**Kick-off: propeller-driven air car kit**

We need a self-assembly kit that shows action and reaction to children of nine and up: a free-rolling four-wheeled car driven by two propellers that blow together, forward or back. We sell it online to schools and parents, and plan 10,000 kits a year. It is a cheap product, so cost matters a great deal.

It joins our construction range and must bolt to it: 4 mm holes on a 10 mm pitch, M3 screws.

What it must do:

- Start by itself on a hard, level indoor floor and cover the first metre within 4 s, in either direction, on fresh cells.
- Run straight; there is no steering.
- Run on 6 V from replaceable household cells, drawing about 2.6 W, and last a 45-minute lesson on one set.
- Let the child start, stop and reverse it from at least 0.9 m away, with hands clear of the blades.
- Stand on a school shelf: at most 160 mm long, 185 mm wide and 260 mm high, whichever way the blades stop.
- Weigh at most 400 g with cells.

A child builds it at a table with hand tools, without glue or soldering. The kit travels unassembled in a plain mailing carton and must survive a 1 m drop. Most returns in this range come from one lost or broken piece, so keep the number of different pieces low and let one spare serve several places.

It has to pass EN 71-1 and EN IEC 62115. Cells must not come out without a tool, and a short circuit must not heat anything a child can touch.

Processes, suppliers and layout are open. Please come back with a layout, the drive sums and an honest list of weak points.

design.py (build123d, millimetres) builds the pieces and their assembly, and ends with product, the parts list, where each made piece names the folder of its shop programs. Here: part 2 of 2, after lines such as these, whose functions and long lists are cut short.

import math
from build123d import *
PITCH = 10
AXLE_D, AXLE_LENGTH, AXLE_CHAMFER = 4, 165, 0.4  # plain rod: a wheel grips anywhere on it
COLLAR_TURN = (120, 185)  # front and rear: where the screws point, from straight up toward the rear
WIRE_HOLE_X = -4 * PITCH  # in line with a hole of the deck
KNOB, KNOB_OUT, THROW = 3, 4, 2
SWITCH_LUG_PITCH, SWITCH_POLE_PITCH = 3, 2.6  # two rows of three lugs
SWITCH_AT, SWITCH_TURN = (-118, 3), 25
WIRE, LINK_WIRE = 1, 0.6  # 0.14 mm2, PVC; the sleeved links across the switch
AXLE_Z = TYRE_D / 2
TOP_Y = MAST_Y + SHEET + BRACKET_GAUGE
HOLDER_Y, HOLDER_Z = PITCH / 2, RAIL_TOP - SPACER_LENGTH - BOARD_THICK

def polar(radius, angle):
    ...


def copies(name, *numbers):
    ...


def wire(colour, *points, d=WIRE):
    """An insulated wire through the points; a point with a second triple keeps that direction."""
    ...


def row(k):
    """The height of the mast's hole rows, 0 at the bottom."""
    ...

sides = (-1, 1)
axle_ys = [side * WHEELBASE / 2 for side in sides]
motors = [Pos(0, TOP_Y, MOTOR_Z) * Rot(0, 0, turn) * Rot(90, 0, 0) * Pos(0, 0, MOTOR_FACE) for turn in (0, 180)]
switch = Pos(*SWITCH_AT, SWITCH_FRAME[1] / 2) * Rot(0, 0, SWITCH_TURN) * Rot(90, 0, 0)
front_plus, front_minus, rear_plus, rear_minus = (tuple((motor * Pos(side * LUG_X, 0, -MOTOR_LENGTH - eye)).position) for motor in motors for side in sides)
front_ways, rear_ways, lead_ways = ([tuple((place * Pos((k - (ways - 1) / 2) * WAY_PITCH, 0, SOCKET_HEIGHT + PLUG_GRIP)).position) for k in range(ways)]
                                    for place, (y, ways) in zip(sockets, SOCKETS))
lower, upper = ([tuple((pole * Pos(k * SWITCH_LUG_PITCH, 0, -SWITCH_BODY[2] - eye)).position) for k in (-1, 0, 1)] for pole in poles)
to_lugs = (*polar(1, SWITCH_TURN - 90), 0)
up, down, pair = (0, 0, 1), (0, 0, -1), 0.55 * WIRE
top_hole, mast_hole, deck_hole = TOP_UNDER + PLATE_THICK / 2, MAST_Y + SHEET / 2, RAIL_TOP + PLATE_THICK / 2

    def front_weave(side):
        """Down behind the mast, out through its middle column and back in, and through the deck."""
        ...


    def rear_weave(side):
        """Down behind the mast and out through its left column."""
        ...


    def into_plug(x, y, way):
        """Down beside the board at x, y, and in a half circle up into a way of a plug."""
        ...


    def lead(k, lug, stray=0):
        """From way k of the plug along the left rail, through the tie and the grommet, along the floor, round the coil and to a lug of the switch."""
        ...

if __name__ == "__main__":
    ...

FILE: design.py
    def cross_link(start, end, bulge):
        """From an outer lug of one pole to the opposite one of the other, between the two middle wires."""
        middle = (Vector(start) + Vector(end)) / 2 - Vector(to_lugs) * bulge
        return wire(BLACK, (*start, *-Vector(to_lugs)), tuple(middle), (*end, *to_lugs), d=LINK_WIRE)

    RED, BLACK, BLUE = "#b01c1c", "#181818", "#1c2f86"
    MOTOR = "DC motor size 140, 21 x 25, shaft 2 x 14, slow winding for 1.5 to 4.5 V: 3.5 ohm, 7,600 rpm free at 3 V, with varistor"
    HOLDER = "cell holder 4 x AAA with ears, solder pins and a screwed lid"
    SWITCH = "slide switch on-off-on with detents and ears, 2 poles, 1 A 12 V DC"
    stator = lambda n: [f"Motor can-{n}", f"Motor end cap-{n}", *(c for part in ("magnet", "brush", "bush") for c in copies(f"Motor {part}", 2 * n - 1, 2 * n))]
    rotor = lambda n: [f"Motor shaft-{n}", f"Motor core-{n}", f"Motor commutator-{n}", f"Motor varistor-{n}", *copies("Motor coil", 3 * n - 2, 3 * n - 1, 3 * n), *copies("Motor thrust washer", 2 * n - 1, 2 * n)]
    wheelset = lambda n: [f"Axle-{n}", *(c for part in ("Collar", "Collar screw", "Wheel", "Tyre") for c in copies(part, 2 * n - 1, 2 * n))]
    put = lambda names, way, travel: {"put": names, "from": way, "travel": travel}
    UP, DOWN, FRONT, BACK, LEFT, RIGHT = [0, 0, 1], [0, 0, -1], [0, -1, 0], [0, 1, 0], [-1, 0, 0], [1, 0, 0]

    product = {
        "name": "Propeller-driven air car kit",
        "yearly": 10000,
        "pieces": {
            "Rail": {"folder": "rail", "material": "steel DC01", "finish": "zinc steel"},
            "Plate": {"folder": "plate", "material": "ABS", "finish": "#dcc614 plastic"},
            "Mast": {"folder": "mast", "material": "steel DC01", "finish": "zinc steel"},
            "Bracket": {"folder": "bracket", "material": "steel DC01", "finish": "zinc steel"},
            "Axle": {"folder": "axle", "material": "cold-heading steel C10C", "finish": "zinc steel"},
            "Collar": {"folder": "collar", "material": "free-cutting steel 11SMnPb30", "finish": "zinc steel"},
            "Wheel": {"folder": "wheel", "material": "ABS", "finish": "#d8b800 plastic"},
            "Tyre": {"folder": "tyre", "material": "rubber NR", "finish": "black rubber"},
            "Blue propeller": {"folder": "propeller", "material": "PP", "finish": "#261a8c plastic"},
            "Pink propeller": {"folder": "propeller", "material": "PP", "finish": "#c22650 plastic"},
            "Board": {"folder": "board", "material": "FR4", "finish": "green plastic"},
            "Screw": {"bought": "ISO7045 M3x8", "finish": "zinc steel"},
            "Nut": {"bought": "ISO4032 M3", "finish": "zinc steel"},
            "Lock nut": {"bought": "ISO10511 M3", "finish": "zinc steel"},
            "Collar screw": {"bought": "ISO7045 M2x5", "finish": "zinc steel"},
            "Holder screw": {"bought": "ISO7045 M2.5x16", "finish": "zinc steel"},
            "Holder washer": {"bought": "ISO7089 M2.5", "finish": "zinc steel"},
            "Holder nut": {"bought": "ISO4032 M2.5", "finish": "zinc steel"},
            "Lid screw": {"bought": "TAPPING 2.2x6.5", "finish": "zinc steel"},
            "Spacer": {"bought": "nylon shoulder spacer 2.7 x 6 x 5, spigot 3.9", "material": "PA6", "finish": "white plastic", "grams": 0.14},
            "Motor can": {"bought": MOTOR, "material": "steel DC01", "finish": "zinc steel", "grams": 8.2},
            "Motor end cap": {"bought": MOTOR, "material": "PA6", "finish": "#ddd6a0 plastic", "grams": 0.9},
            "Motor magnet": {"bought": MOTOR, "material": "ferrite", "finish": "dark grey paint", "grams": 3},
            "Motor brush": {"bought": MOTOR, "material": "phosphor bronze", "finish": "copper", "grams": 0.08},
            "Motor bush": {"bought": MOTOR, "material": "sintered bronze", "finish": "bronze", "grams": 0.2},
            "Motor shaft": {"bought": MOTOR, "material": "stainless steel 420", "finish": "steel", "grams": 0.9},
            "Motor core": {"bought": MOTOR, "material": "electrical steel M400-50A", "finish": "steel", "grams": 4.4},
            "Motor coil": {"bought": MOTOR, "material": "copper", "finish": "copper", "grams": 0.6},
            "Motor commutator": {"bought": MOTOR, "material": "copper", "finish": "copper", "grams": 0.25},
            "Motor varistor": {"bought": MOTOR, "material": "ceramic", "finish": "dark grey paint", "grams": 0.08},
            "Motor thrust washer": {"bought": MOTOR, "material": "brass C260", "finish": "brass", "grams": 0.04},
            "Cable tie": {"bought": "cable tie 2.5 x 150, nylon, for bundles to 35", "material": "PA6", "finish": "#d9d394 plastic", "grams": 0.3, "flexible": True},
            "Cell holder": {"bought": HOLDER, "material": "PP", "finish": "black plastic", "grams": 9},
            "Holder lid": {"bought": HOLDER, "material": "PP", "finish": "black plastic", "grams": 2.8},
            "Holder terminal": {"bought": HOLDER, "material": "brass C260", "finish": "nickel", "grams": 0.2},
            "Holder link": {"bought": HOLDER, "material": "brass C260", "finish": "nickel", "grams": 0.4},
            "Holder spring": {"bought": HOLDER, "material": "spring steel", "finish": "nickel", "grams": 0.2},
            "Cell": {"bought": "CELL AAA", "grams": 11.5},
            "Switch case": {"bought": SWITCH, "material": "steel DC01", "finish": "blackened steel", "grams": 1.1},
            "Switch base": {"bought": SWITCH, "material": "phenolic laminate", "finish": "#3a2416 plastic", "grams": 0.04},
            "Switch slider": {"bought": SWITCH, "material": "acetal (POM)", "finish": "black plastic", "grams": 0.3},
            "Switch bridge": {"bought": SWITCH, "material": "phosphor bronze", "finish": "bronze", "grams": 0.02},
            "Switch lug": {"bought": SWITCH, "material": "brass C260", "finish": "brass", "grams": 0.013},
            "Motor socket": {"bought": "JST PH header B2B-PH-K, 2 ways, 2 A", "material": "PA6", "finish": "white plastic", "grams": 0.12},
            "Motor plug": {"bought": "JST PH plug PHR-2 with crimp contacts, 2 A", "material": "PA6", "finish": "white plastic", "grams": 0.12},
            "Lead socket": {"bought": "JST PH header B4B-PH-K, 4 ways, 2 A", "material": "PA6", "finish": "white plastic", "grams": 0.22},
            "Lead plug": {"bought": "JST PH plug PHR-4 with crimp contacts, 2 A", "material": "PA6", "finish": "white plastic", "grams": 0.22},
            "Grommet": {"bought": "rubber grommet for a 4 mm hole, bore 2.6", "material": "rubber EPDM", "finish": "black rubber", "grams": 0.06},
            "Lead tie": {"bought": "nylon cable tie 2.5 x 60", "material": "PA6", "finish": "#d9d394 plastic", "grams": 0.12},
            "Fuse": {"bought": "resettable PTC fuse 1812, 13.2 V, 0.75 A hold, 1.5 A trip", "finish": "#d8a030 plastic", "grams": 0.05},
        },
        "bodies": {
            "chassis": ["Rail-1"],  # the switch and its lead are counted here, though in use they stay in the hand
            "front wheels": wheelset(1),
            "rear wheels": wheelset(2),
            "front rotor": [*rotor(1), "Blue propeller-1"],
            "rear rotor": [*rotor(2), "Pink propeller-1"],
            "slider": ["Switch slider-1", *copies("Switch bridge", 1, 2)],
        },
        "joins": [
            *[[f"Wheel-{n}", f"Axle-{(n + 1) // 2}", "press"] for n in (1, 2, 3, 4)],
            *[[f"Tyre-{n}", f"Wheel-{n}", "snap"] for n in (1, 2, 3, 4)],  # stretched over the bead and left tight on the rim
            ["Blue propeller-1", "Motor shaft-1", "press"],
            ["Pink propeller-1", "Motor shaft-2", "press"],
            *[[f"Cable tie-{n}", held, "tie"] for n in (1, 2) for held in (f"Motor can-{n}", "Plate-3")],  # held by its ratchet at about 10 N
            *[[f"Cell-{n}", "Cell holder-1", "snap"] for n in (1, 2, 3, 4)],
            *[[f"Holder spring-{n}", f"Holder link-{n}", "solder"] for n in (1, 2, 3)],
            ["Holder spring-4", "Holder terminal-2", "solder"],
            *[[part, "Board-1", "solder"] for part in ("Fuse-1", *copies("Motor socket", 1, 2), "Lead socket-1", *copies("Holder terminal", 1, 2))],
            *[[f"{name} plug-{n}", f"{name} socket-{n}", "snap"] for name, n in (("Motor", 1), ("Motor", 2), ("Lead", 1))],
            ["Grommet-1", "Rail-1", "snap"],
        ],
        "joints": [
            {"name": "front axle", "type": "hinge", "on": "chassis", "moves": "front wheels", "at": [0, axle_ys[0], AXLE_Z], "axis": RIGHT},
            {"name": "rear axle", "type": "hinge", "on": "chassis", "moves": "rear wheels", "at": [0, axle_ys[1], AXLE_Z], "axis": RIGHT},
            {"name": "front propeller", "type": "hinge", "on": "chassis", "moves": "front rotor", "at": list(motors[0].position), "axis": FRONT},
            {"name": "rear propeller", "type": "hinge", "on": "chassis", "moves": "rear rotor", "at": list(motors[1].position), "axis": BACK},
            {"name": "switch", "type": "slide", "on": "chassis", "moves": "slider", "at": list(switch.position), "axis": [*polar(1, SWITCH_TURN), 0],
             "range": [-THROW, THROW], "holds_by": ["Switch case-1", "Switch slider-1"]},  # by the switch's own three detents, which are not drawn
        ],
        "stops": [{"joint": "switch", "at": side * THROW, "between": ["Switch slider-1", "Switch case-1"]} for side in sides],
        # Direct drive. Rated is what the 140 frame gives for good; peak and speed are what the cells give through fuse, lead and both windings.
        # In series both motors carry 0.44 A and give 1.2 mN m (3.4 mN m an ampere, less 0.3 of friction): 86% of rated, with 0.7 W in each winding.
        # The leading propeller turns at 2,700 rpm and pulls 0.10 N, of which the mast takes 0.02; the other, in its stream, turns at 3,400 and adds 0.055.
        # That is 0.13 N, or 0.10 N at 1.3 V a cell, against 0.02 N in the oiled rail holes and 0.035 N at the tyres.
        "drives": [{"joint": f"{end} propeller", "by": [f"Motor can-{n}", f"Motor shaft-{n}"], "rated": 0.0014, "peak": 0.002, "speed": 2700 * 6}
                   for n, end in ((1, "front"), (2, "rear"))],
        "rolls": {"along": FRONT, "wheels": [["front axle", "Tyre-1"], ["rear axle", "Tyre-3"]]},
        # One rail: 6 V from four AAA cells, 0.44 A running and 0.69 A at the start, on 0.14 mm2 wire; cells, fuse and wires make 1.7 ohm.
        # Plus goes through the fuse and, like minus, by the lead's plug to a middle lug of the switch. Its middle position cuts both poles and is the stop.
        # The outer lugs are crossed, and return by the lead's other two cores to the motors' sockets, which the board puts in series.
        # The rear motor's socket is wired the other way round, so that both propellers blow the same way; the switch reverses both.
        # The fuse holds 0.75 A, above running and start, and trips from 1.5 A: a short anywhere on the lead or the switch draws 3.5 A or more.
        # A stall is limited by the windings: a blocked motor takes 0.57 A and 1.1 W, and its can settles under 40 K above the room.
        # Motors and lead come with their wires soldered on, and the grommet on the lead. The crimped contacts pass the 4 mm holes and are then clicked into their plugs.
        # In use the hand holds the lead up clear of the wheels; it rises at the car's left side, between the planes of the two propellers.
        "cables": [
            wire(RED, front_plus, (-PITCH, TOP_Y - pair, top_hole, *down), (-4, 6.5, row(9.3)), *front_weave(1), (-19, 29, 37), (-30, 30.5, 36), *into_plug(-36, 30.5, front_ways[0])),
            wire(BLACK, front_minus, (PITCH, TOP_Y - pair, top_hole, *down), (8, 7, row(9.2)), *front_weave(-1), (-19, 30.5, 37.5), (-33, 31.5, 37), *into_plug(-40, 28.5, front_ways[1])),
            wire(RED, rear_plus, (PITCH, TOP_Y + pair, top_hole, *down), (3, 11, row(9.3)), *rear_weave(-1), (-28, 2.5, row(1.4)), (-23, 8, row(0.9)), (-15, 19, row(0)),
                 (-PITCH, 2.5 * PITCH + pair, deck_hole, 0, 0.4, -1), (-17, 32, 36), (-27, 32, 33), (-31, 25, 31), *into_plug(-31, 19, rear_ways[0])),
            wire(BLACK, rear_minus, (-PITCH, TOP_Y + pair, top_hole, *down), (-5, 10.5, row(9.2)), *rear_weave(1), (-27, -1, row(1.1)), (-33, 2, row(0.1)),
                 (WIRE_HOLE_X + WIRE / 2, HOLDER_Y, deck_hole, -0.4, 0.1, -1), (WIRE_HOLE_X, HOLDER_Y, HOLDER_Z, *down), *into_plug(WIRE_HOLE_X, HOLDER_Y, rear_ways[1])),
            wire(BLUE, *lead(0, upper[2])),
            wire(RED, *lead(1, lower[2])),
            wire(BLACK, *lead(2, lower[1])),
            wire(RED, *lead(3, upper[1], stray=0.7 * PITCH)),
            cross_link(upper[2], lower[0], SWITCH_LUG_PITCH),
            cross_link(lower[2], upper[0], SWITCH_LUG_PITCH + WIRE),
        ],
        "order": [
            {"put": ["Rail-1", "Rail-2"]},
            put(["Plate-1"], UP, 20), put(["Plate-2"], UP, 20),
            put(copies("Screw", *range(1, 9)), UP, 15), put(copies("Nut", *range(1, 9)), DOWN, 6),
            put(copies("Bracket", 1, 2), UP, 20),
            put(copies("Screw", 9, 10), UP, 20), put(copies("Lock nut", 1, 2), DOWN, 10),
            {"group": "supply", "steps": [  # soldered at the works
                {"put": ["Board-1"]}, put(["Fuse-1", *copies("Motor socket", 1, 2), "Lead socket-1"], DOWN, 15),
                put(["Cell holder-1", *copies("Holder link", 1, 2, 3), *copies("Holder terminal", 1, 2), *copies("Holder spring", 1, 2, 3, 4)], DOWN, 20)]},
            put(copies("Spacer", 1, 2), DOWN, 30), put(["@supply"], DOWN, 30),
            put(copies("Holder screw", 1, 2), DOWN, 35), put(copies("Holder washer", 1, 2), UP, 15), put(copies("Holder nut", 1, 2), UP, 15),
            put(["Mast-1"], UP, 20),
            put(copies("Screw", 11, 12), FRONT, 20), put(copies("Lock nut", 3, 4), BACK, 10),
            put(copies("Bracket", 3, 4), BACK, 20),
            put(copies("Screw", 13, 14), BACK, 20), put(copies("Lock nut", 5, 6), FRONT, 10),
            put(["Plate-3"], UP, 20),
            put(copies("Screw", 15, 16), UP, 15), put(copies("Lock nut", 7, 8), DOWN, 15),
            put(["Grommet-1"], DOWN, 10),
            put(copies("Axle", 1, 2), LEFT, AXLE_LENGTH),  # then a drop of light machine oil in each of the four rail holes and on the collars' faces
            put(copies("Collar", 1, 3), LEFT, 35), put(copies("Collar", 2, 4), RIGHT, 35),
            *[put(copies("Collar screw", 2 * n - 1, 2 * n), [0, *polar(1, 90 - turn)], 12) for n, turn in enumerate(COLLAR_TURN, 1)],
            *[step for n, way in enumerate((LEFT, RIGHT) * 2, 1) for step in (
                {"group": f"wheel {n}", "steps": [{"put": [f"Wheel-{n}"]}, put([f"Tyre-{n}"], way, 20)]}, put([f"@wheel {n}"], way, 30))],
            # The propellers are pressed on at the bench, with the shaft's far end backed: the mast would not bear that push.
            # Each motor is laid in its tie, threaded loosely beforehand, and is drawn tight before the next; its weight lies 2.8 inside the plate's edge.
            *[step for n, colour, way in ((1, "Blue", FRONT), (2, "Pink", BACK)) for step in (
                {"group": f"fan {n}", "steps": [{"put": stator(n) + rotor(n)}, put([f"{colour} propeller-1"], way, 20)]}, put([f"@fan {n}"], UP, 80),
                {"put": [f"Cable tie-{n}"], "in_place": "tied"})],
            put([*copies("Motor plug", 1, 2), "Lead plug-1"], DOWN, 20),
            {"put": ["Lead tie-1"], "in_place": "tied"},
            put(["Switch case-1", "Switch base-1", "Switch slider-1", *copies("Switch bridge", 1, 2), *copies("Switch lug", *range(1, 7))], UP, 20),
            put(copies("Cell", 1, 2, 3, 4), DOWN, 30),
            {"put": ["Holder lid-1"], "path": [[-2, 0, 0], [0, 0, -20]]}, put(["Lid screw-1"], DOWN, 15),
        ],
        "show": [
            {"move": {"switch": THROW}, "seconds": 0.3},
            {"move": {"front propeller": 2160, "rear propeller": -2160, "roll": 200}, "seconds": 2.5},
            {"move": {"switch": -THROW}, "seconds": 0.4},
            {"move": {"front propeller": 0, "rear propeller": 0, "roll": 0}, "seconds": 2.5},
            {"move": {"switch": 0}, "seconds": 0.3},
        ],
        "spec": {"grams": 350, "volts": 6, "watts": 2.6},
    }
